**Background**

A server builder fits a 300 W processor into 1U machines. The chassis fans are shared with other parts of the board, and their stream is too weak to cool this processor. The builder needs an active 1U processor heatsink: a low metal cooler with its own fan.

**Goals**

- Keep the processor's lid at 85 °C or less, at 300 W and with 30 °C air.
- Run day and night for five years, with the speed set by the server.
- Let one fitter change it with a T20 driver, without loose fasteners.
- Cost 70 US dollars or less to make, at 20,000 a year.

**Constraints**

- Height: 30 mm from the processor's lid to the chassis cover.
- Room on the board: 106 x 122 mm, centred on the socket. The chassis stream runs along the 122 mm.
- Mass: 700 g at most.
- Socket SP7: four M3.5 x 0.6 studs on 107.6 x 50 mm and two M4 x 0.7 studs 90.7 mm apart on the short centreline. All stand 5 mm above the socket's plate. The processor's lid is 72 x 76 mm and lies 7 mm above that plate.
- Total force on the processor: 800 to 1,300 N. The fitter's driver is set to 1.3 N m.
- Supply: 12 V, up to 5 A, through a four-wire fan lead with a PWM speed signal and a tachometer.
- Plastics, if any, meet UL 94 V-0.
- The maker produces small fans and metal parts. It has no vacuum equipment and assembles by hand in simple fixtures.

## Design

**Thirty millimetres for heat and air**

The lid may rise 55 K above the air, so at 300 W I have 0.18 K/W for everything from grease to air. I plan for 9.4 l/s. That air warms by 300 / (1.2 x 1,005 x 0.0094) = 26 K, which leaves a fair share for the metal.

The first question is where the fan gets its air. An axial fan on top of the fins must breathe from above. With 2.5 mm left under the chassis cover, an 80 mm fan has a ring slot of π x 80 x 2.5 = 630 mm², and 9.4 l/s passes it at 15 m/s. Every millimetre added to that slot comes off the fins or the fan. So I turn the flow round. Air enters the fins at both short ends, collects in the middle and rises into a flat blower, which throws it out sideways. Nothing needs to pass over the top.

The height then adds up from the processor's lid: grease 0.1, pedestal 3.5, base rim 1.5, fins 8.2, cover 0.8, blower 13 and label 0.2, or 27.3 mm. The heads of the lid screws stand 0.5 above the lid and bring it to 27.6. The base is 103.6 x 120 mm, and the blower stays inside that outline.

**Spreading 300 W without the weight**

The heat arrives on 72 x 76 mm and must reach fins over the whole base. A solid copper base of this shape holds about 43 cm³ and weighs 390 g. A vapour chamber of the same outline weighs 180 g. With the solid base the cooler would come to about 870 g, over the limit; with the chamber it is about 660 g. Without vacuum equipment the maker can't charge a chamber, so I buy it. The screws pass through its solid, bonded rim.

The fins are copper, 0.2 mm thick at 0.9 pitch, 113 of them side by side, with about 0.18 m² of surface. Cutting them from the solid would take a block of 101 x 120 x 8.2 mm, or 890 g of copper, to leave about 160 g. The cost aim rules that out. I stamp them from strip, fold flanges at foot and top and zip them into stacks. Each stack has a single outline, so four outlines make all nine stacks. The stacks beside the centre one stop 46 mm from the middle, short of the end screws. Under the blower the fins are sunk by 3 mm, which gives the air a plenum. A notch also runs from the plenum to each middle screw.

**Pressing with 1,200 N, whatever the driver does**

If torque set the force, 1.3 N m on an M3.5 thread would give about 1.3 / (0.2 x 0.0035) = 1,860 N per screw, and one screw would pass the limit for all six. So springs set it. Each screw's tip is tapped for its stud and seats on the socket's plate after 4 mm of travel. More torque then only presses steel on steel.

The end springs, of 1.7 mm wire, are 5.25 mm shorter than free when seated: at 34 N/mm that is 178 N. The middle ones, of 2.0 mm wire, give 4.65 x 52 = 242 N. In all, 4 x 178 + 2 x 242 = 1,200 N. A shoulder on each screw is then still 1 mm clear of its washer. Off the socket, it stops the screw after 5 mm, before the spring goes solid.

Clips under the base keep the screws captive. A plain entry bore 1.5 mm deep holds a loose screw's thread 0.5 mm above its stud, so the pedestal lies on the processor before any thread starts.

The chamber's rim can't carry these loads alone. At a middle screw, 242 N acts 6.9 mm from the pedestal. Even if 40 mm of rim shared it, the stress would be 242 x 6.9 / (40 x 1.5² / 6) = 110 MPa, and soft copper yields at about 70. I solder a 2.5 mm frame of hardened C45 steel under the rim, with a window for the pedestal. Its nickel plating takes the solder. In the 0.5 mm gap round the pedestal the rim still bends alone; the stress there and in the frame, and the solder's creep, have to be worked out before release.

**A cover that needs no screws of its own**

The cover is 0.8 mm mild steel, which is cheaper than copper and has no heat to carry. It lies on the fins, and four stepped tabs reach down to the chamber, where the end springs trap them. The loose springs already press with 1.25 x 34 = 42 N each, so the cover stays put off the board too. The blower is screwed to it from below, with the heads sunk in dimples above the fins.

**A blower 13 mm high**

The impeller is 62 mm across. At 10,000 rpm its rim runs at 32.5 m/s, for which ρu² is about 1,270 Pa. I estimate that the cooler needs 280 Pa.

A single scroll would have to open to about 20 mm on one side. With its wall it would reach 53 mm from the axis, and still 48 a quarter turn before, while the middle springs begin at 40. Two opposed scrolls open to about 10 mm each and fit between the six springs, with the blower turned by 24°. Their outlets face the long sides, away from the intakes at the ends.

The motor hangs from the lid. A brass bearing tube is moulded into it, with the wound stator outside and two 683 ball bearings inside. Plain bearings would be cheaper, but I don't trust them for five years at this speed. A spring of about 1.8 N preloads both bearings. The rotor is a drawn steel yoke with a ring magnet inside and the impeller moulded round it, so the torque goes straight from magnet to blades. A brass bush holds the yoke on a ground shaft. The driver board lies under the lid, and its tail carries the header out through the housing's side.

Housing, lid and impeller are injection moulded in PBT-GF30 V0, with 1° of draft on the scroll walls and the blades. At 20,000 a year three moulds pay. I buy the chamber, stator, magnet, bearings, shaft ring, header, screws and grease.

**Order of assembly**

1. Solder frame, chamber and fin stacks in one fixture.
2. Build the rotor: impeller moulded on the yoke, bush staked, shaft pressed in, magnet glued. Balance it, then add the preload spring.
3. Glue the board under the lid and the stator on the tube, and solder the stator's pins. Slide in the bearings and the rotor, snap on the shaft's ring and stick on the label.
4. Screw the lid to the housing, then the cover to the housing from below.
5. Lower cover and blower onto the fins. Add washers, springs and screws, press each screw down and push on its clip.
6. Print the grease.

**Check against the brief**

- Lid at 85 °C or less: to be tested. I estimate 0.15 K/W, or 30 + 300 x 0.15 = 75 °C. That rests on 9.4 l/s, which this impeller and these scrolls have yet to show.
- Five years' running: not shown. The 43,800 hours hang on the bearings' grease; its life at their running temperature must be calculated, then tested.
- Change with a T20 driver, nothing loose: met; all six screws are captive. Starting a thread takes a push of about 60 N.
- Cost 70 dollars: not costed; parts and labour are still to be priced. Stamped fins, the mild steel cover and moulded blower parts serve it.
- Height 30 mm: met, 27.6 over the lid screws with the cooler fitted.
- Room 106 x 122 mm: met, 103.6 x 120.
- Mass 700 g: met, about 660 g.
- Studs: met, with 3.5 mm of thread engaged.
- Force 800 to 1,300 N: 1,200 N at nominal sizes, but not shown with tolerances. The six springs together add 240 N/mm, so 0.4 mm of extra compression, or springs 8% too stiff, would use up the last 100 N. I must add up the tolerances, and draw softer springs if they lead past 1,300 N; the spread is to be tested. So is how far frame and solder joint bend.
- Supply: the running current is met, 42 W / 12 V = 3.5 A against the supply's 5 A and the header's 6 A. The driver's circuit, with PWM input, tachometer and a limit on the starting current, is still to be designed. The lead that plugs into the header is a separate item and still to be chosen.
- V-0: met by the PBT grade in housing, lid and impeller, provided its rating covers the 0.8 mm left under the putty pockets; to be confirmed for the PET label and the plastics in bought parts.

Some weak spots stay open. About 0.6 l/s enters by the notches at the middle screws and misses the fins. The corner fins get little of the blower's air and depend on the chassis stream, so the 0.15 K/W needs a sum without them. The springs are worked hard: about 960 MPa seated and 1,140 at the shoulder stop; I have yet to choose a wire grade for that and work out its loss of force over five years. Warm air from the outlets may find its way back to an intake, which only a test in the chassis can show; if it does, the outlets need baffles.

design.py (build123d, millimetres) builds the pieces and their assembly, and ends with product, the parts list, where each made piece names the folder of its shop programs. Its other words: bodies: what moves as one, the first standing still; joins: how the copies of a body hold; joints: a tree, each at 0 in the pose drawn; stops: copies that meet at the end of a range; springs: their two ends; order: each copy with the way it comes from, and how far; show: about six seconds of the product at work; stands: false if it is held, hung or bolted down; part_of: the larger machine; yearly: how many are made in a year; spec: the ratings, loads, sizes and flows of such a product; tools: tool points with their payload.

FILE: design.py
"""1U active CPU cooler: vapour chamber, zipper fins, steel cover, two-outlet blower and six sprung screws."""
from math import cos, radians, sin

from build123d import *


# Base. The fins run along y. Outlines are corners: (x, y) or (x, y, radius).
WIDTH, LENGTH, CORNER_R = 103.6, 120, 2
END_X, END_Y, MIDDLE_X = 25, 53.8, 45.35  # studs of socket SP7
END_SPOTS = [(-END_X, END_Y), (END_X, -END_Y), (END_X, END_Y), (-END_X, -END_Y)]  # in the order of tightening
MIDDLE_SPOTS = [(-MIDDLE_X, 0), (MIDDLE_X, 0)]
CPU_SIZE = (72, 76, 7)  # the processor in its socket
GREASE_SIZE = (69, 72.5, 0.1)
FRAME_T, RIM_T, PEDESTAL_H, PEDESTAL_GAP = 2.5, 1.5, 3.5, 0.5
WINDOW = [(39, 43, 4), (20, 43, 3), (20, 53, 5)]  # a quarter of the frame's window
FILL_W, FILL_L = 4, 1.5  # the chamber's pinched fill tube

# Fins, numbered from the middle one. The blower draws 8.8 l/s through them at 280 Pa: 0.15 K/W, or a lid of 75 C at the rated 300 W and 30 C.
FIN_T, FIN_PITCH, FIN_H, FIN_R = 0.2, 0.9, 8.2, 3
CENTRE_FINS, SHORT_FINS, LONG_FINS, CORNER_FINS = range(-20, 21), range(21, 35), range(35, 44), range(44, 57)
SHORT_END, CORNER_START = 46, 6.5  # where fins stop for the screws
BAND_FROM, BAND_TO, BAND_DEEP = 37.5, 43.5, 0.5  # the top flanges
SUNK_TOP, SUNK_FLOOR, SUNK_DEEP = 29, 24, 3  # the plenum under the blower

# Cover
COVER_T, BEND_R = 0.8, 0.5
COVER_H = FIN_H + COVER_T  # the roof lies on the fins, which carry the blower
SKIRT_H, SKIRT_R = 7.6, 2
NOTCH_X, NOTCH_Y, NOTCH_R = 40, 45.6, 1.5  # cut-outs at the end screws
TAB_WALL, TAB_TIP, TAB_Y, TAB_R, TAB_HOLE = 19.5, 30.9, 47.5, 1.5, 5.8
RELIEF_X = TAB_WALL - 2 * COVER_T - BEND_R  # a bend relief beside each tab
U_W, U_X = 13, 45  # cut-outs at the middle screws
OPENING_D = 58
DIMPLE_D, DIMPLE_H, DIMPLE_HOLE = 4.4, 1, 2.5  # they sink the blower screws' heads

# Sprung screws. Their tips are tapped for the socket's studs, M3.5 at the ends and M4 in the middle
END = dict(head=9, head_h=1.5, shoulder=5.6, shank=5, groove=4.5, clip=8.3, thread=3.5, pitch=0.6, outer=9.4, wire=1.7, coils=5.5, fitted=19.8, free=21.05)
MIDDLE = dict(head=10.5, head_h=2.4, shoulder=6.3, shank=5.6, groove=5, clip=9.5, thread=4, pitch=0.7, outer=10.7, wire=2, coils=4.75, fitted=20.6, free=21.25)
THREAD_L, HOLE_PLAY = 6, 0.6  # the studs stand 5 high
SEATED = 4  # so far down the tips seat on the socket's plate, and the springs alone press, with 1,200 N in all
TRAVEL = SEATED + 1  # the shoulders stay clear in the socket; off it they keep the springs from taking a set
ENTRY_L, ENTRY_PLAY = 1.5, 0.2  # a plain bore before the thread: a loose screw hangs over its stud, and its clip carries only its own spring
LOBE_D, LOBE_ROOT, LOBE_DEEP = 3.95, 2.85, 1.8  # ISO 10664 T20
WASHER_T, WASHER_PLAY = 0.5, 0.2
CLIP_T, CLIP_BAND, CLIP_LUG = 0.5, 0.8, 1.2
CLIP_CATCH, CLIP_GRIP = 0.35, 0.1  # by so much its mouth and its bore are smaller than the groove

# Blower, about its own axis, z from its underside. Its second half is the first, turned by 180 degrees.
SKEW, BLOWER_H, LID_T, FLOOR_T, DRAFT = 24, 13, 1.2, 1.2, 1
WALL_H = BLOWER_H - LID_T
SCROLL_OFF, SCROLL_R, WALL_T = 3.7, 37.6, 2
SCROLL_X, SCROLL_Y = SCROLL_R - SCROLL_OFF, SCROLL_R + SCROLL_OFF  # the scroll's inside, across and along
SIDE_X, SIDE_Y, MOUTH_X, MOUTH_R = SCROLL_X + WALL_T, SCROLL_Y + WALL_T, 35.4, 1.4
EAR, TONGUE = (22.1, -38), (33.7, 17.5)  # screw bosses
BOSSES = [EAR, TONGUE, (-EAR[0], -EAR[1]), (-TONGUE[0], -TONGUE[1])]
FLANK = [(SIDE_X, 12, 20), (SIDE_X, -14.3, SCROLL_R + WALL_T), (27.4, -29, 20), (27.4, -45.5, 5.4)]
EAR_BLEND = [(14, -41.3, 20), (2, -SIDE_Y, 40)]
HOOD = [(MOUTH_X, SIDE_Y, MOUTH_R), (MOUTH_X, 34, 3), (44.5, 29.3, 9)]  # the lid over an outlet
NOSE = [(-19.3, 43, 2), (-17.7, 41, 1), (-9.5, 48, 0.6), (-5.5, SIDE_Y, 3)]  # the lid over the header
TONGUE_TIP, TONGUE_HEEL, TONGUE_ANGLE = (23.8, 27.3, 1.5), (39.7, 21, 3), 52
CORES = [[(23.5, 25.6, 0.7), (35, 21.2, 0.7), (30.3, 17.6, 0.7)], [(30.6, 15, 0.7), (35.2, 15, 0.7), (34.2, 6, 0.7)],
         [(25.7, -28.3, 0.7), (25.7, -37, 0.7), (21.3, -34.3, 0.7)], [(14.7, -37.5, 0.7), (19.5, -34.8, 0.7), (19.5, -40.6, 0.7)]]  # pockets in the thick places
INLET_D, PILOT_D = 56, 1.7
PEG, PEG_D, PEG_H, NICK_D, NICK_OFF = (26.2, 42.2), 1.5, 0.9, 1, 2.7
RECESS_D, RECESS_DEEP = 5.6, 0.3
SMALL_D, SMALL_HEAD_D, SMALL_HEAD_H, LID_SCREW_L, BLOWER_SCREW_L = 2, 4, 0.8, 6, 5
LABEL_D, LABEL_T = 54, 0.2

# Board, with x along its tail and z down from the lid
BOARD_ANGLE, BOARD_D, BOARD_HOLE, BOARD_T = 130, 46, 13.8, 0.8
TAIL_X, TAIL_Y, BAY_PLAY = 42.7, 17.7, 0.3
GUIDE_X, GUIDE_PLAY = 30, 0.1  # two pegs under the lid set the tail's angle
HEADER_W, HEADER_L, HEADER_H, HEADER_PITCH, HEADER_PROUD = 9, 4.2, 4, 2, 0.8
PHASE_R, PHASE_ANGLE, PHASE_STEP = 14.3, -110, 40  # the stator's three pins
PIN_D, PIN_HOLE, PIN_PROUD, PIN_WINDOW = 0.8, 1.1, 0.7, 4  # they pass through the board and are soldered through windows under the label

# Motor
BORE, BEARING_D, BEARING_W, INNER_RING_D, OUTER_RING_D = 3, 7, 3, 4.3, 5.8  # bearing 683
BEARING_Z, SHOULDER_D, LEAD_IN = (4.6, 8.2), 6.2, 0.2
SEAT_D, SHAFT_D = BEARING_D + 0.005, BORE - 0.005  # H6 and g5: all rings slide, and the preload holds the outer ones on the shoulder
TUBE_D, TUBE_FOOT, TUBE_TOP = 9, 3.5, BEARING_Z[1] + BEARING_W
COLLAR_D, FLANGE_D, FLANGE_Z = 10, 11, 10
TUBE_BOSS_D, TUBE_BOSS_Z, WELL_D = 13.6, 8.8, 11.6  # the well leaves room to slide the shaft ring on
STATOR_D, STATOR_Z, STATOR_H, TEETH, COIL_H = 30, 3.3, 5, 9, 7.4
MAGNET_BORE, MAGNET_D, MAGNET_H = 31, 34.6, 6
MAGNET_Z = STATOR_Z + (STATOR_H - MAGNET_H) / 2
RING_GROOVE, RING_D, RING_T, RING_SLOT, RING_LAND = 1.9, 4.5, 0.5, 0.55, 0.8  # DIN 6799 1.9
SHAFT_TOP = TUBE_TOP + RING_SLOT + RING_LAND

# Rotor: the shaft is pressed into a bush, the bush staked in the yoke, and the impeller moulded round the yoke
YOKE_Z, YOKE_T, YOKE_R, YOKE_H, YOKE_HOLE, GLUE = 1, 0.6, 1.2, 8, 6, 0.05
YOKE_D, HUB_TOP = MAGNET_D + 2 * (GLUE + YOKE_T), YOKE_Z + YOKE_H
BUSH_D, BUSH_H, BUSH_BORE = 8, 3, 2.97
STAKE_D, STAKE_H, STAKE_CORE = 7, 0.5, 4.8
KEY_R, KEY_HOLE, KEYS = 15, 1.8, 6  # the plastic runs through these holes and forms the ledge on which the magnet sits
VENT_R, VENT_D, VENTS = 9.5, 4, 6  # they draw 0.8 l/s over the coils
HUB_T, HUB_RIM_R, LEDGE_R = 1, 12.5, 14
IMPELLER_D, BLADE_ROOT_D, DISC_Z, DISC_T, BLADE_Z, BLADE_T, BLADES = 62, 50, 10.4, 1.4, 1.7, 1.3, 37
DISC_STEP = (22, 24)  # the back disc rises between these radii, outside the board's parts
PUTTY_R, PUTTY_D, PUTTY_DEEP, PUTTY_POCKETS = 28, 3.5, 0.6, 18  # for balancing: each takes 0.4 g mm; the hub's rim is the second plane
PRELOAD = dict(outer=3.9, wire=0.3, coils=1.5, fitted=BEARING_Z[0] - BUSH_H, free=3.4)

# Levels above the socket's plate, on which its studs stand
PEDESTAL_Z = CPU_SIZE[2] + GREASE_SIZE[2]
RIM_Z = PEDESTAL_Z + PEDESTAL_H
FRAME_Z, FIN_Z = RIM_Z - FRAME_T, RIM_Z + RIM_T
BLOWER_Z = FIN_Z + COVER_H
HEAD_Z = FIN_Z + WASHER_T + MIDDLE["fitted"]
SCREW_L = HEAD_Z - SEATED
UP = (Align.CENTER, Align.CENTER, Align.MIN)
DOWN = (Align.CENTER, Align.CENTER, Align.MAX)


def polar(r, angle):
    return r * cos(radians(angle)), r * sin(radians(angle))


def flipped(corners, sx, sy):
    """Corners mirrored or turned half round, in the same sense of travel."""
    return [(sx * x, sy * y, *r) for x, y, *r in corners][::sx * sy]


def four_quarters(corners):
    return corners + flipped(corners, -1, 1) + flipped(corners, -1, -1) + flipped(corners, 1, -1)


def rounded(corners):
    """The face within corners."""
    with BuildSketch(mode=Mode.PRIVATE) as sketch:
        with BuildLine():
            FilletPolyline(*[c[:2] for c in corners], radius=[c[2] if len(c) > 2 else 0 for c in corners], close=True)
        make_face()
    face = sketch.face()
    return face if face.normal_at().Z > 0 else -face


def make_ring(outer, inner, height):
    with BuildPart() as ring:
        Cylinder(outer / 2, height, align=UP)
        Hole(inner / 2)
    return ring.part


def screw_holes():
    return [(spot, END["shank"] + HOLE_PLAY) for spot in END_SPOTS] + [(spot, MIDDLE["shank"] + HOLE_PLAY) for spot in MIDDLE_SPOTS]


def window_corners():
    y, x = WINDOW[-1][1], FILL_W / 2 + 2
    corners = four_quarters(WINDOW)
    return corners[:3] + [(x + 1, y, 1.5), (x - 1, y + FILL_L, 1.5), (1 - x, y + FILL_L, 1.5), (-x - 1, y, 1.5)] + corners[3:]


def make_frame():
    with BuildPart() as frame:
        with BuildSketch():
            RectangleRounded(WIDTH, LENGTH, CORNER_R)
            add(rounded(window_corners()), mode=Mode.SUBTRACT)
            for spot, d in screw_holes():
                with Locations(spot):
                    Circle(d / 2, mode=Mode.SUBTRACT)
        extrude(amount=FRAME_T)
    return frame.part


def make_vapour_chamber():
    with BuildPart() as chamber:
        with BuildSketch():
            RectangleRounded(WIDTH, LENGTH, CORNER_R)
            for spot, d in screw_holes():
                with Locations(spot):
                    Circle(d / 2, mode=Mode.SUBTRACT)
        extrude(amount=RIM_T)
        with BuildSketch():
            add(rounded(four_quarters(WINDOW)))
            offset(amount=-PEDESTAL_GAP)
        extrude(amount=-PEDESTAL_H, taper=20)
        with Locations((0, WINDOW[-1][1] - PEDESTAL_GAP, 0)):
            Box(FILL_W, 2 * FILL_L, 1, align=DOWN)
    return chamber.part


def make_pad(width, length, height):
    with BuildPart() as pad:
        with BuildSketch():
            RectangleRounded(width, length, 3)
        extrude(amount=height)
    return pad.part


# A fin's outline has x along the air's way and y up; the stack grows along z.
BAND_Y, SUNK_Y = FIN_H - BAND_DEEP, FIN_H - SUNK_DEEP
BAND = [(BAND_TO, FIN_H), (BAND_TO, BAND_Y), (BAND_FROM, BAND_Y), (BAND_FROM, FIN_H)]
ROUND_END = [(LENGTH / 2, 0), (LENGTH / 2, FIN_H, FIN_R)]
SUNK = [(SUNK_TOP, FIN_H), (SUNK_FLOOR, SUNK_Y)]
CENTRE_HALF = ROUND_END + BAND + SUNK
SHORT_HALF = [(SHORT_END, 0), (SHORT_END, FIN_H)] + BAND + SUNK
LONG_HALF = ROUND_END + BAND + [(CORNER_START, FIN_H), (CORNER_START, SUNK_Y)]
CENTRE_FIN, SHORT_FIN, LONG_FIN = (half + flipped(half, -1, 1) for half in (CENTRE_HALF, SHORT_HALF, LONG_HALF))
CORNER_FIN = ROUND_END + BAND + [(CORNER_START, FIN_H), (CORNER_START, 0)]


def fin_flanges(outline):
    """The edges that are folded over to the next fin: the foot, and the floor of each band."""
    edges = zip(outline[-1:] + outline, outline)
    return [(a, b) for a, b in edges if a[1] == b[1] and a[1] in (0, BAND_Y)]


def make_fin_stack(outline, fins):
    with BuildPart() as stack:
        with BuildSketch(*[Plane.XY.offset(k * FIN_PITCH) for k in range(len(fins))]):
            add(rounded(outline))
        extrude(amount=FIN_T)
        with BuildSketch():
            for (x0, y), (x1, _) in fin_flanges(outline):
                with Locations(((x0 + x1) / 2, y - FIN_T / 2 if y else FIN_T / 2)):
                    Rectangle(abs(x1 - x0), FIN_T)
        extrude(amount=(len(fins) - 1) * FIN_PITCH + FIN_T)
    return stack.part


def make_centre_fins():
    return make_fin_stack(CENTRE_FIN, CENTRE_FINS)


def make_short_fins():
    return make_fin_stack(SHORT_FIN, SHORT_FINS)


def make_long_fins():
    return make_fin_stack(LONG_FIN, LONG_FINS)


def make_corner_fins():
    return make_fin_stack(CORNER_FIN, CORNER_FINS)


def dimple_spots():
    return [tuple(Vector(boss).rotate(Axis.Z, SKEW))[:2] for boss in BOSSES]


def make_cover():
    t, r, roof = COVER_T, BEND_R, COVER_H - COVER_T
    hem = COVER_H - SKIRT_H
    channel = [(WIDTH / 2 - t, roof, r), (WIDTH / 2 - t, hem), (WIDTH / 2, hem), (WIDTH / 2, COVER_H, r + t)]
    step = [(TAB_WALL - t, roof, r), (TAB_WALL - t, 0, r + t), (TAB_TIP, 0), (TAB_TIP, t), (TAB_WALL, t, r), (TAB_WALL, COVER_H, r + t)]
    notch = [(RELIEF_X, TAB_Y), (RELIEF_X, NOTCH_Y), (NOTCH_X, NOTCH_Y), (NOTCH_X, LENGTH / 2, NOTCH_R), (NOTCH_X + 3, LENGTH / 2), (NOTCH_X + 3, LENGTH)]
    with BuildPart() as cover:
        with BuildSketch(Plane.XZ):
            add(rounded(channel + flipped(channel, -1, 1)))
        extrude(amount=LENGTH / 2, both=True)
        with BuildSketch():
            with PolarLocations(0, 2):
                add(rounded(notch + flipped(notch, -1, 1)))
            with PolarLocations(U_X + WIDTH / 2 - U_W / 2, 2):
                SlotOverall(WIDTH, U_W)
            Circle(OPENING_D / 2)
        extrude(amount=COVER_H, mode=Mode.SUBTRACT)
        fillet(cover.edges().filter_by(Axis.X).group_by(Axis.Z)[0], SKIRT_R)
        with BuildSketch(Plane.XZ.offset(TAB_Y), Plane.XZ.offset(-LENGTH / 2)):
            add(rounded(step + flipped(step, -1, 1)))
        extrude(amount=LENGTH / 2 - TAB_Y)
        fillet([e for e in cover.edges().filter_by(Axis.Z) if abs(abs(e.center().X) - TAB_TIP) < 0.01], TAB_R)
        with Locations(*END_SPOTS):
            Hole(TAB_HOLE / 2)
        with Locations(*dimple_spots()):
            with Locations((0, 0, COVER_H)):
                Cone(DIMPLE_D / 2 + DIMPLE_H, DIMPLE_D / 2, DIMPLE_H, align=UP)
            with Locations((0, 0, roof)):
                Cone(DIMPLE_D / 2 + DIMPLE_H, DIMPLE_D / 2, DIMPLE_H, align=UP, mode=Mode.SUBTRACT)
            Hole(DIMPLE_HOLE / 2)
    return cover.part


def make_screw(size):
    clip_z = FRAME_Z - HEAD_Z
    with BuildPart() as screw:
        Cylinder(size["head"] / 2, size["head_h"], align=UP)
        Cylinder(size["shoulder"] / 2, size["fitted"] - TRAVEL, align=DOWN)
        Cylinder(size["shank"] / 2, SCREW_L, align=DOWN)
        chamfer(screw.edges().group_by(Axis.Z)[0] + screw.edges().group_by(Axis.Z)[-1], 0.2)
        with BuildSketch(Plane.XY.offset(clip_z)):
            Circle(size["shank"] / 2)
            Circle(size["groove"] / 2, mode=Mode.SUBTRACT)
        extrude(amount=-CLIP_T - 0.05, mode=Mode.SUBTRACT)
        with BuildSketch(Plane.XY.offset(size["head_h"])) as drive:
            Circle(LOBE_D / 2)
            with PolarLocations(LOBE_ROOT / 2 + 0.7, 6):
                Circle(0.7, mode=Mode.SUBTRACT)
            fillet(drive.vertices(), 0.25)
        extrude(amount=-LOBE_DEEP, mode=Mode.SUBTRACT)
        with Locations((0, 0, -SCREW_L)):
            Cylinder(size["thread"] / 2, THREAD_L, align=UP, mode=Mode.SUBTRACT)
            Cylinder((size["thread"] + ENTRY_PLAY) / 2, ENTRY_L, align=UP, mode=Mode.SUBTRACT)
    return screw.part


def make_spring(size):
    return make_ring(size["outer"], size["outer"] - 2 * size["wire"], size["fitted"])


def make_washer(size):
    return make_ring(size["outer"], size["shank"] + WASHER_PLAY, WASHER_T)


def make_clip(outer, groove, thickness, grip=0):
    """A springy band with two jaws and a lug, which reach into the groove."""
    with BuildPart() as clip:
        with BuildSketch() as plan:
            Circle(outer)
            Circle(outer / 2 - CLIP_BAND, mode=Mode.SUBTRACT)
            Rectangle(outer, outer, align=(Align.MIN, Align.CENTER))
            Rectangle(outer, CLIP_LUG)
            Circle(outer / 2, mode=Mode.INTERSECT)
            Circle((groove - grip) / 2, mode=Mode.SUBTRACT)
            Rectangle(outer, groove - CLIP_CATCH, align=(Align.MIN, Align.CENTER), mode=Mode.SUBTRACT)
            fillet(plan.vertices(), 0.15)
        extrude(amount=thickness)
    return clip.part


def make_screw_clip(size):
    return make_clip(size["clip"], size["groove"], CLIP_T, CLIP_GRIP)


ON_BOARD = Rot(0, 0, BOARD_ANGLE) * Pos(0, 0, WALL_H) * Rot(180, 0, 0)
PIN_SPOTS = [polar(PHASE_R, PHASE_ANGLE + k * PHASE_STEP) for k in (-1, 0, 1)]


def scroll_wall(blend, bay=None):
    """One wall, from its tongue clockwise to the outlet; blend is its outside just past the ear."""
    x, y = polar(SCROLL_R, TONGUE_ANGLE)
    root = (x - SCROLL_OFF, y - SCROLL_OFF)
    corners = [root, TONGUE_TIP, TONGUE_HEEL, *FLANK, *blend, (-MOUTH_X, -SIDE_Y, MOUTH_R), (-MOUTH_X, -SCROLL_Y, 0.3), (-SCROLL_OFF, -SCROLL_Y)]
    with BuildPart(mode=Mode.PRIVATE) as wall:
        with BuildSketch() as plan:
            with BuildLine():
                FilletPolyline(*[c[:2] for c in corners], radius=[c[2] for c in corners[1:-1]])
                CenterArc((-SCROLL_OFF, -SCROLL_OFF), SCROLL_R, -90, 90 + TONGUE_ANGLE)
            make_face()
            fillet(plan.vertices().sort_by_distance(root)[0], 1.5)
            if bay:
                add(rounded(bay), rotation=BOARD_ANGLE + 180, mode=Mode.SUBTRACT)
        extrude(amount=WALL_H, dir=(0, 0, 1))
        draft(wall.faces().filter_by(Plane.XY, reverse=True), Plane.XY.offset(WALL_H), DRAFT)
    return wall.part


def dimple_seat():
    return Cone(DIMPLE_D / 2 + DIMPLE_H + 0.2, DIMPLE_D / 2 + 0.2, DIMPLE_H, align=UP, mode=Mode.PRIVATE)


def make_housing():
    floor = [(TONGUE_TIP[0], TONGUE_TIP[1] - 2), (SCROLL_X + 0.5, TONGUE[1]), (SCROLL_X + 0.5, -SCROLL_Y - 0.5, SCROLL_R + 0.5), (-TONGUE_TIP[0], -SCROLL_Y - 0.5)]
    near, far = HEADER_W / 2 + BAY_PLAY - TAIL_Y, -HEADER_W / 2 - BAY_PLAY - TAIL_Y
    bay = [(TAIL_X - HEADER_L - 0.1, near, 0.4), (TAIL_X - HEADER_L - 2, far, 0.6), (TAIL_X + 2, far), (TAIL_X + 2, near)]  # room for the header
    seat = dimple_seat()
    with BuildPart() as housing:
        with BuildSketch():
            add(rounded(floor + flipped(floor, -1, -1)))
            Circle(INLET_D / 2, mode=Mode.SUBTRACT)
        extrude(amount=FLOOR_T)
        add(scroll_wall(EAR_BLEND))
        add(scroll_wall(flipped(NOSE, -1, -1), bay), rotation=(0, 0, 180))
        with BuildSketch(Plane.XY.offset(WALL_H)), PolarLocations(0, 2):
            add([rounded(core) for core in CORES])
        extrude(amount=2 * FLOOR_T - WALL_H, taper=DRAFT, mode=Mode.SUBTRACT)
        with Locations(ON_BOARD * Pos(TAIL_X - HEADER_L, TAIL_Y)):
            Box(3 * HEADER_L, HEADER_W + 2 * BAY_PLAY, BOARD_T + BAY_PLAY, align=UP, mode=Mode.SUBTRACT)  # the board's tail passes here
        with Locations(*BOSSES):
            add(seat, mode=Mode.SUBTRACT)
            Hole(PILOT_D / 2)
        with PolarLocations(0, 2), Locations((*PEG, WALL_H)):
            Cylinder(PEG_D / 2, PEG_H, align=UP)
    return housing.part

def make_lid():
    with BuildPart() as lid:
        with BuildSketch(Plane.XY.offset(WALL_H)):
            add(rounded(HOOD + FLANK + EAR_BLEND + flipped(HOOD + FLANK, -1, -1) + NOSE))
            with PolarLocations(0, 2), Locations((PEG[0], SIDE_Y)):
                SlotCenterToCenter(2 * (SIDE_Y - PEG[1]), PEG_D + 0.2, rotation=90, mode=Mode.SUBTRACT)
                with GridLocations(2 * NICK_OFF, 0, 2, 1):
                    Circle(NICK_D / 2, mode=Mode.SUBTRACT)
        extrude(amount=LID_T)
        with Locations((0, 0, TUBE_BOSS_Z)):
            Cylinder(TUBE_BOSS_D / 2, WALL_H - TUBE_BOSS_Z, align=UP)
        with Locations((0, 0, BLOWER_H)):
            CounterBoreHole(TUBE_D / 2, WELL_D / 2, BLOWER_H - TUBE_TOP)
        add(make_bearing_tube(), mode=Mode.SUBTRACT)
        with Locations(*[(*boss, BLOWER_H) for boss in BOSSES]):
            CounterBoreHole(SMALL_D / 2 + 0.2, RECESS_D / 2, RECESS_DEEP)
        with Locations(ON_BOARD), Locations(*PIN_SPOTS):
            Cylinder(PIN_WINDOW / 2, LID_T, align=DOWN, mode=Mode.SUBTRACT)
        with Locations(ON_BOARD * Pos(GUIDE_X, TAIL_Y)), GridLocations(0, HEADER_W + PEG_D + 2 * GUIDE_PLAY, 1, 2):
            Cylinder(PEG_D / 2, BOARD_T, align=UP)
    return lid.part


def make_small_screw(length):
    with BuildPart() as screw:
        Cylinder(SMALL_HEAD_D / 2, SMALL_HEAD_H, align=UP)
        fillet(screw.edges().sort_by(Axis.Z)[-1], 0.5)
        Cylinder(SMALL_D / 2, length, align=DOWN)
        with BuildSketch(Plane.XY.offset(SMALL_HEAD_H)):
            Rectangle(2.4, 0.6)
            Rectangle(0.6, 2.4)
        extrude(amount=-0.6, mode=Mode.SUBTRACT)
    return screw.part


def make_label():
    with BuildPart() as label:
        Cylinder(LABEL_D / 2, LABEL_T, align=UP)
    return label.part


def make_board():
    with BuildPart() as board:
        with BuildSketch() as outline:
            Circle(BOARD_D / 2)
            with Locations((TAIL_X / 2, TAIL_Y)):
                Rectangle(TAIL_X, HEADER_W)
            fillet(outline.vertices().sort_by_distance((BOARD_D / 2, TAIL_Y - HEADER_W / 2))[0], 3)
            Circle(BOARD_HOLE / 2, mode=Mode.SUBTRACT)
            with Locations(*PIN_SPOTS):
                Circle(PIN_HOLE / 2, mode=Mode.SUBTRACT)
        extrude(amount=BOARD_T)
    return board.part


def make_header():
    with BuildPart() as header:
        Box(HEADER_L, HEADER_W, HEADER_H, align=(Align.MAX, Align.CENTER, Align.MIN))
        with BuildSketch(Plane.YZ), Locations((0, HEADER_H / 2)):
            Rectangle(HEADER_W - 1.2, HEADER_H - 1.2)
            with GridLocations(HEADER_PITCH, 0, 4, 1):
                Rectangle(0.6, 1.2, mode=Mode.SUBTRACT)  # blades
        extrude(amount=1 - HEADER_L, mode=Mode.SUBTRACT)
    return header.part


def make_bearing_tube():
    with BuildPart() as tube:
        with Locations((0, 0, TUBE_TOP)):
            Cylinder(TUBE_D / 2, TUBE_TOP - TUBE_FOOT, align=DOWN)
            Cylinder(COLLAR_D / 2, TUBE_TOP - STATOR_Z - STATOR_H, align=DOWN)
            Cylinder(FLANGE_D / 2, TUBE_TOP - FLANGE_Z, align=DOWN)  # knurled
        Hole(SHOULDER_D / 2)
        with Locations(*[(0, 0, z) for z in (TUBE_FOOT, *BEARING_Z)]):
            Cylinder(SEAT_D / 2, BEARING_W, align=UP, mode=Mode.SUBTRACT)
        seats = tube.edges().filter_by(GeomType.CIRCLE).group_by(SortBy.RADIUS)[1].sort_by(Axis.Z)
        chamfer([seats[0], seats[-1]], LEAD_IN)
    return tube.part


def make_outer_ring():
    with BuildPart() as ring:
        add(make_ring(BEARING_D, OUTER_RING_D, BEARING_W))
        with Locations((0, 0, 0.3)):
            add(make_ring(OUTER_RING_D, INNER_RING_D + 0.1, BEARING_W - 0.6))  # balls and shields
    return ring.part


def make_stator():
    with BuildPart() as stator:
        with BuildSketch():
            Circle(STATOR_D / 2)
            Circle(STATOR_D / 2 - 1.2, mode=Mode.SUBTRACT)
            with PolarLocations(STATOR_D / 2, TEETH, start_angle=180 / TEETH):
                Rectangle(4, 1.6, mode=Mode.SUBTRACT)
            with PolarLocations(STATOR_D / 3, TEETH):
                Rectangle(STATOR_D / 3.5, 2.4)
            Circle(TUBE_D / 2 + 2)
            Circle(TUBE_D / 2 + GLUE, mode=Mode.SUBTRACT)
        extrude(amount=STATOR_H)
        with BuildSketch(Plane.YZ.offset(TUBE_BOSS_D / 2 + 0.5), mode=Mode.PRIVATE) as section:
            with Locations((0, STATOR_H / 2)):
                RectangleRounded(4.8, COIL_H, 1.2)
        coil = extrude(section.sketch, amount=6, mode=Mode.PRIVATE)
        with PolarLocations(0, TEETH):
            add(coil)
        with Locations(*[polar(PHASE_R, k * PHASE_STEP) for k in (-1, 0, 1)]):
            Cylinder(PIN_D / 2, WALL_H + PIN_PROUD - STATOR_Z, align=UP)
    return stator.part


def make_yoke():
    r, t = YOKE_D / 2, YOKE_T
    with BuildPart() as yoke:
        with BuildSketch(Plane.XZ):
            add(rounded([(YOKE_HOLE / 2, 0), (r, 0, YOKE_R + t), (r, YOKE_H), (r - t, YOKE_H), (r - t, t, YOKE_R), (YOKE_HOLE / 2, t)]))
        revolve()
        with PolarLocations(KEY_R, KEYS):
            Hole(KEY_HOLE / 2)
        with PolarLocations(VENT_R, VENTS, start_angle=180 / VENTS):
            Hole(VENT_D / 2)
    return yoke.part


def make_bush(staked=True):
    with BuildPart() as bush:
        with Locations((0, 0, BUSH_H)):
            Cylinder(BUSH_D / 2, BUSH_H - YOKE_Z - YOKE_T, align=DOWN)
            Cylinder(YOKE_HOLE / 2, BUSH_H - YOKE_Z, align=DOWN)
        Cylinder((STAKE_CORE if staked else YOKE_HOLE) / 2, YOKE_Z, align=UP)
        if staked:
            with Locations((0, 0, YOKE_Z)):
                Cylinder(STAKE_D / 2, STAKE_H, align=DOWN)
        Hole(BUSH_BORE / 2)
    return bush.part


def make_impeller():
    r, rim, root, t = YOKE_D / 2, IMPELLER_D / 2, BLADE_ROOT_D / 2, HUB_T
    ledge = [(HUB_RIM_R, 0), (HUB_RIM_R, YOKE_Z + YOKE_T), (LEDGE_R, YOKE_Z + YOKE_T), (LEDGE_R, MAGNET_Z), (r - YOKE_T / 2, MAGNET_Z)]
    back = [(r - YOKE_T / 2, HUB_TOP), (DISC_STEP[0], HUB_TOP, 1), (DISC_STEP[1], DISC_Z, 2), (rim, DISC_Z)]
    front = [(rim, DISC_Z - DISC_T), (DISC_STEP[1] + 0.4, DISC_Z - DISC_T, 1), (DISC_STEP[0] + 0.4, HUB_TOP - DISC_T, 2),
             (r + t + 0.1, HUB_TOP - DISC_T, 0.5), (r + t, 0, YOKE_R + YOKE_T + t)]
    yoke = Pos(0, 0, YOKE_Z) * make_yoke()
    with BuildPart() as impeller:
        with BuildSketch(Plane.XZ):
            add(rounded(ledge + back + front))
        revolve()
        add(yoke, mode=Mode.SUBTRACT)
        with BuildSketch(Plane.XY.offset(DISC_Z - DISC_T), mode=Mode.PRIVATE) as section:
            with BuildLine():
                camber = ThreePointArc((root + 0.8, 0), ((root + rim) / 2 + 0.3, 0.2), (rim - 0.8, -1.4))  # curved forward; it turns clockwise
            SlotArc(camber, BLADE_T)
        blade = extrude(section.sketch, amount=DISC_Z - DISC_T - BLADE_Z, dir=(0, 0, -1), taper=DRAFT, mode=Mode.PRIVATE)
        with PolarLocations(0, BLADES):
            add(blade)
        with PolarLocations(PUTTY_R, PUTTY_POCKETS), Locations((0, 0, DISC_Z)):
            Cylinder(PUTTY_D / 2, PUTTY_DEEP, align=DOWN, mode=Mode.SUBTRACT)
    return impeller.part


def make_shaft():
    with BuildPart() as shaft:
        Cylinder(SHAFT_D / 2, SHAFT_TOP, align=UP)
        chamfer(shaft.edges().filter_by(GeomType.CIRCLE), LEAD_IN)
        with Locations((0, 0, TUBE_TOP)):
            add(make_ring(BORE, RING_GROOVE, RING_SLOT), mode=Mode.SUBTRACT)
    return shaft.part


def stack_place(first):
    return Plane((first * FIN_PITCH - FIN_T / 2, 0, FIN_Z), x_dir=(0, 1, 0), z_dir=(1, 0, 0)).location


if __name__ == "__main__":
    blower = Pos(0, 0, BLOWER_Z) * Rot(0, 0, SKEW)
    turns = [Rot(0, 0, 0), Rot(0, 0, 180)]
    corner_fins = make_corner_fins()
    assembly = Compound(children=[
        Pos(0, 0, 0) * make_pad(*CPU_SIZE),  # Processor-1
        Pos(0, 0, CPU_SIZE[2]) * make_pad(*GREASE_SIZE),  # Grease-1
        Pos(0, 0, FRAME_Z) * make_frame(),  # Frame-1
        Pos(0, 0, RIM_Z) * make_vapour_chamber(),  # Vapour chamber-1
        stack_place(CENTRE_FINS[0]) * make_centre_fins(),  # Centre fins-1
        *[turn * stack_place(SHORT_FINS[0]) * make_short_fins() for turn in turns],  # Short fins
        *[turn * stack_place(LONG_FINS[0]) * make_long_fins() for turn in turns],  # Long fins
        *[turn * stack_place(first) * corner_fins for turn in turns for first in (CORNER_FINS[0], -CORNER_FINS[-1])],  # Corner fins
        Pos(0, 0, FIN_Z) * make_cover(),  # Cover-1
        *[Pos(*spot, FIN_Z + COVER_T) * make_washer(END) for spot in END_SPOTS],  # End washer
        *[Pos(*spot, HEAD_Z - END["fitted"]) * make_spring(END) for spot in END_SPOTS],  # End spring
        *[Pos(*spot, HEAD_Z) * make_screw(END) for spot in END_SPOTS],  # End screw
        *[Pos(x, y, FRAME_Z - CLIP_T) * Rot(0, 0, 180 * (x > 0)) * make_screw_clip(END) for x, y in END_SPOTS],  # End clip
        *[Pos(*spot, FIN_Z) * make_washer(MIDDLE) for spot in MIDDLE_SPOTS],  # Middle washer
        *[Pos(*spot, HEAD_Z - MIDDLE["fitted"]) * make_spring(MIDDLE) for spot in MIDDLE_SPOTS],  # Middle spring
        *[Pos(*spot, HEAD_Z) * make_screw(MIDDLE) for spot in MIDDLE_SPOTS],  # Middle screw
        *[Pos(x, y, FRAME_Z - CLIP_T) * Rot(0, 0, 180 * (x > 0)) * make_screw_clip(MIDDLE) for x, y in MIDDLE_SPOTS],  # Middle clip
        blower * make_housing(),  # Housing-1
        *[blower * Pos(*boss, DIMPLE_H - COVER_T) * Rot(180, 0, 0) * make_small_screw(BLOWER_SCREW_L) for boss in BOSSES],  # Blower screw
        blower * make_lid(),  # Lid-1
        *[blower * Pos(*boss, BLOWER_H - RECESS_DEEP) * make_small_screw(LID_SCREW_L) for boss in BOSSES],  # Lid screw
        blower * Pos(0, 0, BLOWER_H) * make_label(),  # Label-1
        blower * make_bearing_tube(),  # Bearing tube-1
        blower * ON_BOARD * make_board(),  # Driver board-1
        blower * ON_BOARD * Pos(TAIL_X + HEADER_PROUD, TAIL_Y, BOARD_T) * make_header(),  # Header-1
        blower * Pos(0, 0, STATOR_Z) * Rot(0, 0, BOARD_ANGLE - PHASE_ANGLE) * make_stator(),  # Stator-1
        *[blower * Pos(0, 0, z) * make_outer_ring() for z in BEARING_Z],  # Bearing outer ring
        *[blower * Pos(0, 0, z) * make_ring(INNER_RING_D, BORE, BEARING_W) for z in BEARING_Z],  # Bearing inner ring
        blower * make_shaft(),  # Shaft-1
        blower * make_impeller(),  # Impeller-1
        blower * Pos(0, 0, YOKE_Z) * make_yoke(),  # Yoke-1
        blower * make_bush(),  # Bush-1
        blower * Pos(0, 0, MAGNET_Z) * make_ring(MAGNET_D, MAGNET_BORE, MAGNET_H),  # Magnet-1
        blower * Pos(0, 0, BUSH_H) * make_spring(PRELOAD),  # Preload spring-1
        blower * Pos(0, 0, TUBE_TOP) * make_clip(RING_D, RING_GROOVE, RING_T),  # Shaft ring-1
    ])


def copies(name, count):
    return [f"{name}-{k + 1}" for k in range(count)]


def made(folder, material, finish, **more):
    return {"folder": folder, "material": material, "finish": finish, **more}


def bought(name, material, finish, grams, **more):
    return {"bought": name, "material": material, "finish": finish, "grams": grams, **more}


def sprung_screw(size, grams):
    thread = {"male": False, "d": size["thread"], "pitch": size["pitch"], "from": [0, 0, ENTRY_L - SCREW_L], "to": [0, 0, THREAD_L - SCREW_L]}
    return bought(f"captive shoulder screw T20, class 10.9, {size['shank']} x {SCREW_L:.1f}, tapped M{size['thread']}", "steel", "nickel", grams, hosted=True, threads=[thread])


def small_screw(length, finish):
    thread = {"male": True, "d": SMALL_D, "pitch": -0.8, "from": [0, 0, 0], "to": [0, 0, -length]}
    return bought(f"thread-forming screw for plastics {SMALL_D} x {length}, low head, cross recess", "steel", finish, 0.2, threads=[thread])


def put(names, way, travel):
    return {"put": names, "from": way, "travel": travel}


ABOVE, BELOW = [0, 0, 1], [0, 0, -1]
SETS = [("End", k + 1, spot, END) for k, spot in enumerate(END_SPOTS)] + [("Middle", k + 1, spot, MIDDLE) for k, spot in enumerate(MIDDLE_SPOTS)]
STACKS = ["Centre fins-1", *copies("Short fins", 2), *copies("Long fins", 2), *copies("Corner fins", 4)]
product = {
    "name": "1U active copper CPU heatsink",
    "yearly": 20000,
    "pieces": {
        "Processor": bought("processor 300 W, in socket SP7", "nickel-plated copper", "nickel", 120, prop=True),
        "Grease": bought("thermal grease pad 72.5 x 69 x 0.1, 6 W/mK", "silicone compound", "grey", 1.3),
        "Frame": made("frame", "steel C45", "nickel"),
        "Vapour chamber": bought("vapour chamber 120 x 103.6 x 5, sintered wick, water, 300 W", "copper", "copper", 180),
        "Centre fins": made("centre_fins", "copper", "copper"),
        "Short fins": made("short_fins", "copper", "copper"),
        "Long fins": made("long_fins", "copper", "copper"),
        "Corner fins": made("corner_fins", "copper", "copper"),
        "Cover": made("cover", "steel DC01", "nickel"),  # the end springs clamp its tabs on the chamber
        "End screw": sprung_screw(END, 5),
        "Middle screw": sprung_screw(MIDDLE, 6.8),
        "End spring": made("end_spring", "spring steel", "nickel"),
        "Middle spring": made("middle_spring", "spring steel", "nickel"),
        "End washer": made("end_washer", "steel DC01", "nickel"),
        "Middle washer": made("middle_washer", "steel DC01", "nickel"),
        "End clip": made("end_clip", "stainless spring steel 301", "stainless steel", flexible=True),
        "Middle clip": made("middle_clip", "stainless spring steel 301", "stainless steel", flexible=True),
        "Housing": made("housing", "PBT-GF30 V0", "black plastic"),
        "Lid": made("lid", "PBT-GF30 V0", "black plastic"),
        "Impeller": made("impeller", "PBT-GF30 V0", "black plastic"),
        "Blower screw": small_screw(BLOWER_SCREW_L, "zinc steel"),
        "Lid screw": small_screw(LID_SCREW_L, "blackened steel"),
        "Label": made("label", "PET", "#6e7678 plastic"),
        "Bearing tube": made("bearing_tube", "brass C360", "brass"),
        "Driver board": made("driver_board", "FR4", "green"),
        # A loose four-wire lead with a 2.54 fan plug goes into the header: ground, 12 V, tachometer, PWM
        "Header": bought("wire-to-board power header, 4-way, 2.0 pitch, blade contacts, side entry, 6 A", "LCP and tinned copper alloy", "white plastic", 0.4),
        "Stator": bought("blower fan motor 12 V 42 W 26.25 CFM 1160 Pa 10000 rpm, wound stator 30 x 5, three-phase", "laminated steel and copper", "copper", 20),
        "Magnet": bought("ring magnet 34.6 x 31 x 6, bonded NdFeB, 12 poles", "bonded NdFeB", "dark grey", 6.7),
        "Yoke": made("yoke", "steel DC01", "zinc steel"),
        "Bush": made("bush", "brass C260", "brass", set=True),
        "Shaft": made("shaft", "stainless steel 420", "stainless steel"),
        "Bearing outer ring": {"bought": "BEARING 683"},
        "Bearing inner ring": {"bought": "BEARING 683"},
        "Preload spring": made("preload_spring", "stainless steel 304", "stainless steel"),
        "Shaft ring": {"bought": "DIN6799 1.9"},
    },
    "bodies": {
        "sink": ["Vapour chamber-1"],
        "rotor": ["Impeller-1", "Shaft-1", "Bush-1", "Yoke-1", "Magnet-1", "Preload spring-1", "Shaft ring-1", *copies("Bearing inner ring", 2)],
        **{f"{kind} screw {n}": [f"{kind} screw-{n}", f"{kind} clip-{n}"] for kind, n, _, _ in SETS},
    },
    "joins": [
        *[[name, "Vapour chamber-1", "solder"] for name in ["Frame-1", *STACKS]],
        ["Grease-1", "Vapour chamber-1", "glue"],  # printed on, it clings by itself
        ["Grease-1", "Processor-1", "rests"],  # pressed on by the six springs once the screws are down
        *[[f"{kind} clip-{n}", f"{kind} screw-{n}", "snap"] for kind, n, _, _ in SETS],
        ["Lid-1", "Bearing tube-1", "overmould"], ["Label-1", "Lid-1", "glue"], ["Driver board-1", "Lid-1", "glue"],
        ["Header-1", "Driver board-1", "solder"], ["Stator-1", "Driver board-1", "solder"], ["Stator-1", "Bearing tube-1", "glue"],
        ["Impeller-1", "Yoke-1", "overmould"], ["Bush-1", "Yoke-1", "stake"], ["Shaft-1", "Bush-1", "press"],
        ["Magnet-1", "Yoke-1", "glue"], ["Shaft ring-1", "Shaft-1", "snap"],
    ],
    "joints": [
        {"name": "fan", "type": "hinge", "on": "sink", "moves": "rotor", "at": [0, 0, BLOWER_Z + BEARING_Z[1]], "axis": BELOW},
        # The screws turn as they go down; in the socket they end at SEATED, where their studs' threads hold them on its plate
        *[{"name": f"{kind} screw {n}", "type": "slide", "on": "sink", "moves": f"{kind} screw {n}", "at": [*spot, RIM_Z], "axis": BELOW,
           "range": [0, TRAVEL]} for kind, n, spot, _ in SETS],
    ],
    "stops": [*[{"joint": f"{kind} screw {n}", "at": 0, "between": [f"{kind} clip-{n}", "Frame-1"]} for kind, n, _, _ in SETS],
              *[{"joint": f"{kind} screw {n}", "at": TRAVEL, "between": [f"{kind} screw-{n}", f"{kind} washer-{n}"]} for kind, n, _, _ in SETS]],
    "springs": [{"copy": f"{kind} spring-{n}", "from": ["sink", [*spot, HEAD_Z - size["fitted"]]], "to": [f"{kind} screw {n}", [*spot, HEAD_Z]]}
                for kind, n, spot, size in SETS],
    "order": [
        # Once the magnet's glue has set, the rotor is balanced on its shaft in two planes to G6.3 (0.15 g mm), with putty
        {"group": "rotor", "steps": [{"put": ["Yoke-1"]}, put(["Impeller-1"], BELOW, 15), put(["Bush-1"], ABOVE, 15), put(["Shaft-1"], ABOVE, 15),
                                     put(["Magnet-1"], ABOVE, 15), put(["Preload spring-1"], ABOVE, 15)]},
        {"group": "board", "steps": [{"put": ["Driver board-1"]}, put(["Header-1"], BELOW, 10)]},
        {"group": "motor", "steps": [  # the stator's pins are soldered once it is glued on the tube
            {"put": ["Bearing tube-1"]}, put(["Lid-1"], ABOVE, 10), put(["@board"], BELOW, 10), put(["Stator-1"], BELOW, 12),
            put(["Bearing outer ring-1", "Bearing inner ring-1"], BELOW, 10),
            put(["Bearing outer ring-2", "Bearing inner ring-2"], ABOVE, 10), put(["@rotor"], BELOW, 15),
            {"put": ["Shaft ring-1"], "path": [[*polar(-3.4, SKEW), 0], [0, 0, 5]]}, put(["Label-1"], ABOVE, 5)]},
        {"group": "blower", "steps": [{"put": ["Housing-1"]}, put(["@motor"], ABOVE, 15), put(copies("Lid screw", 4), ABOVE, 10),
                                      put(["Cover-1"], BELOW, 10), put(copies("Blower screw", 4), BELOW, 10)]},
        {"put": ["Frame-1"]}, put(["Vapour chamber-1"], ABOVE, 10), put(STACKS, ABOVE, 10), put(["@blower"], ABOVE, 20),
        *[put(copies(f"End {part}", 4) + copies(f"Middle {part}", 2), ABOVE, 35) for part in ("washer", "spring", "screw")],
        *[put([f"{kind} clip-{n}"], [1 if spot[0] > 0 else -1, 0, 0], 35) for kind, n, spot, _ in SETS],
        put(["Grease-1"], BELOW, 10), put(["Processor-1"], BELOW, 10),
    ],
    "show": [*[{"move": {f"{kind} screw {n}": SEATED}, "seconds": 0.5} for kind, n, _, _ in SETS],
             {"move": {"fan": 2160}, "seconds": 3, "steady": True}],
    "stands": False,
    "part_of": "1U server with socket SP7",
    "spec": {
        "size": [WIDTH, LENGTH, None], "grams": 605, "volts": 12, "watts": 42,
        "mates": [["End screw-1", "M3.5x0.6"], ["Middle screw-1", "M4"]],
        # The server is shut down and the lead pulled first; a hand takes the base by its long edges
        "swap": {"pull": ABOVE, "grip": "Frame-1", "tools": True, "undo": [f"{kind} screw-{n}" for kind, n, _, _ in reversed(SETS)]},
        "air": {"in": [0, -1, 0], "watts": 300, "rise": 26, "inlet": 30},  # 9.4 l/s enter at both ends and leave by the blower's two outlets
    },
}
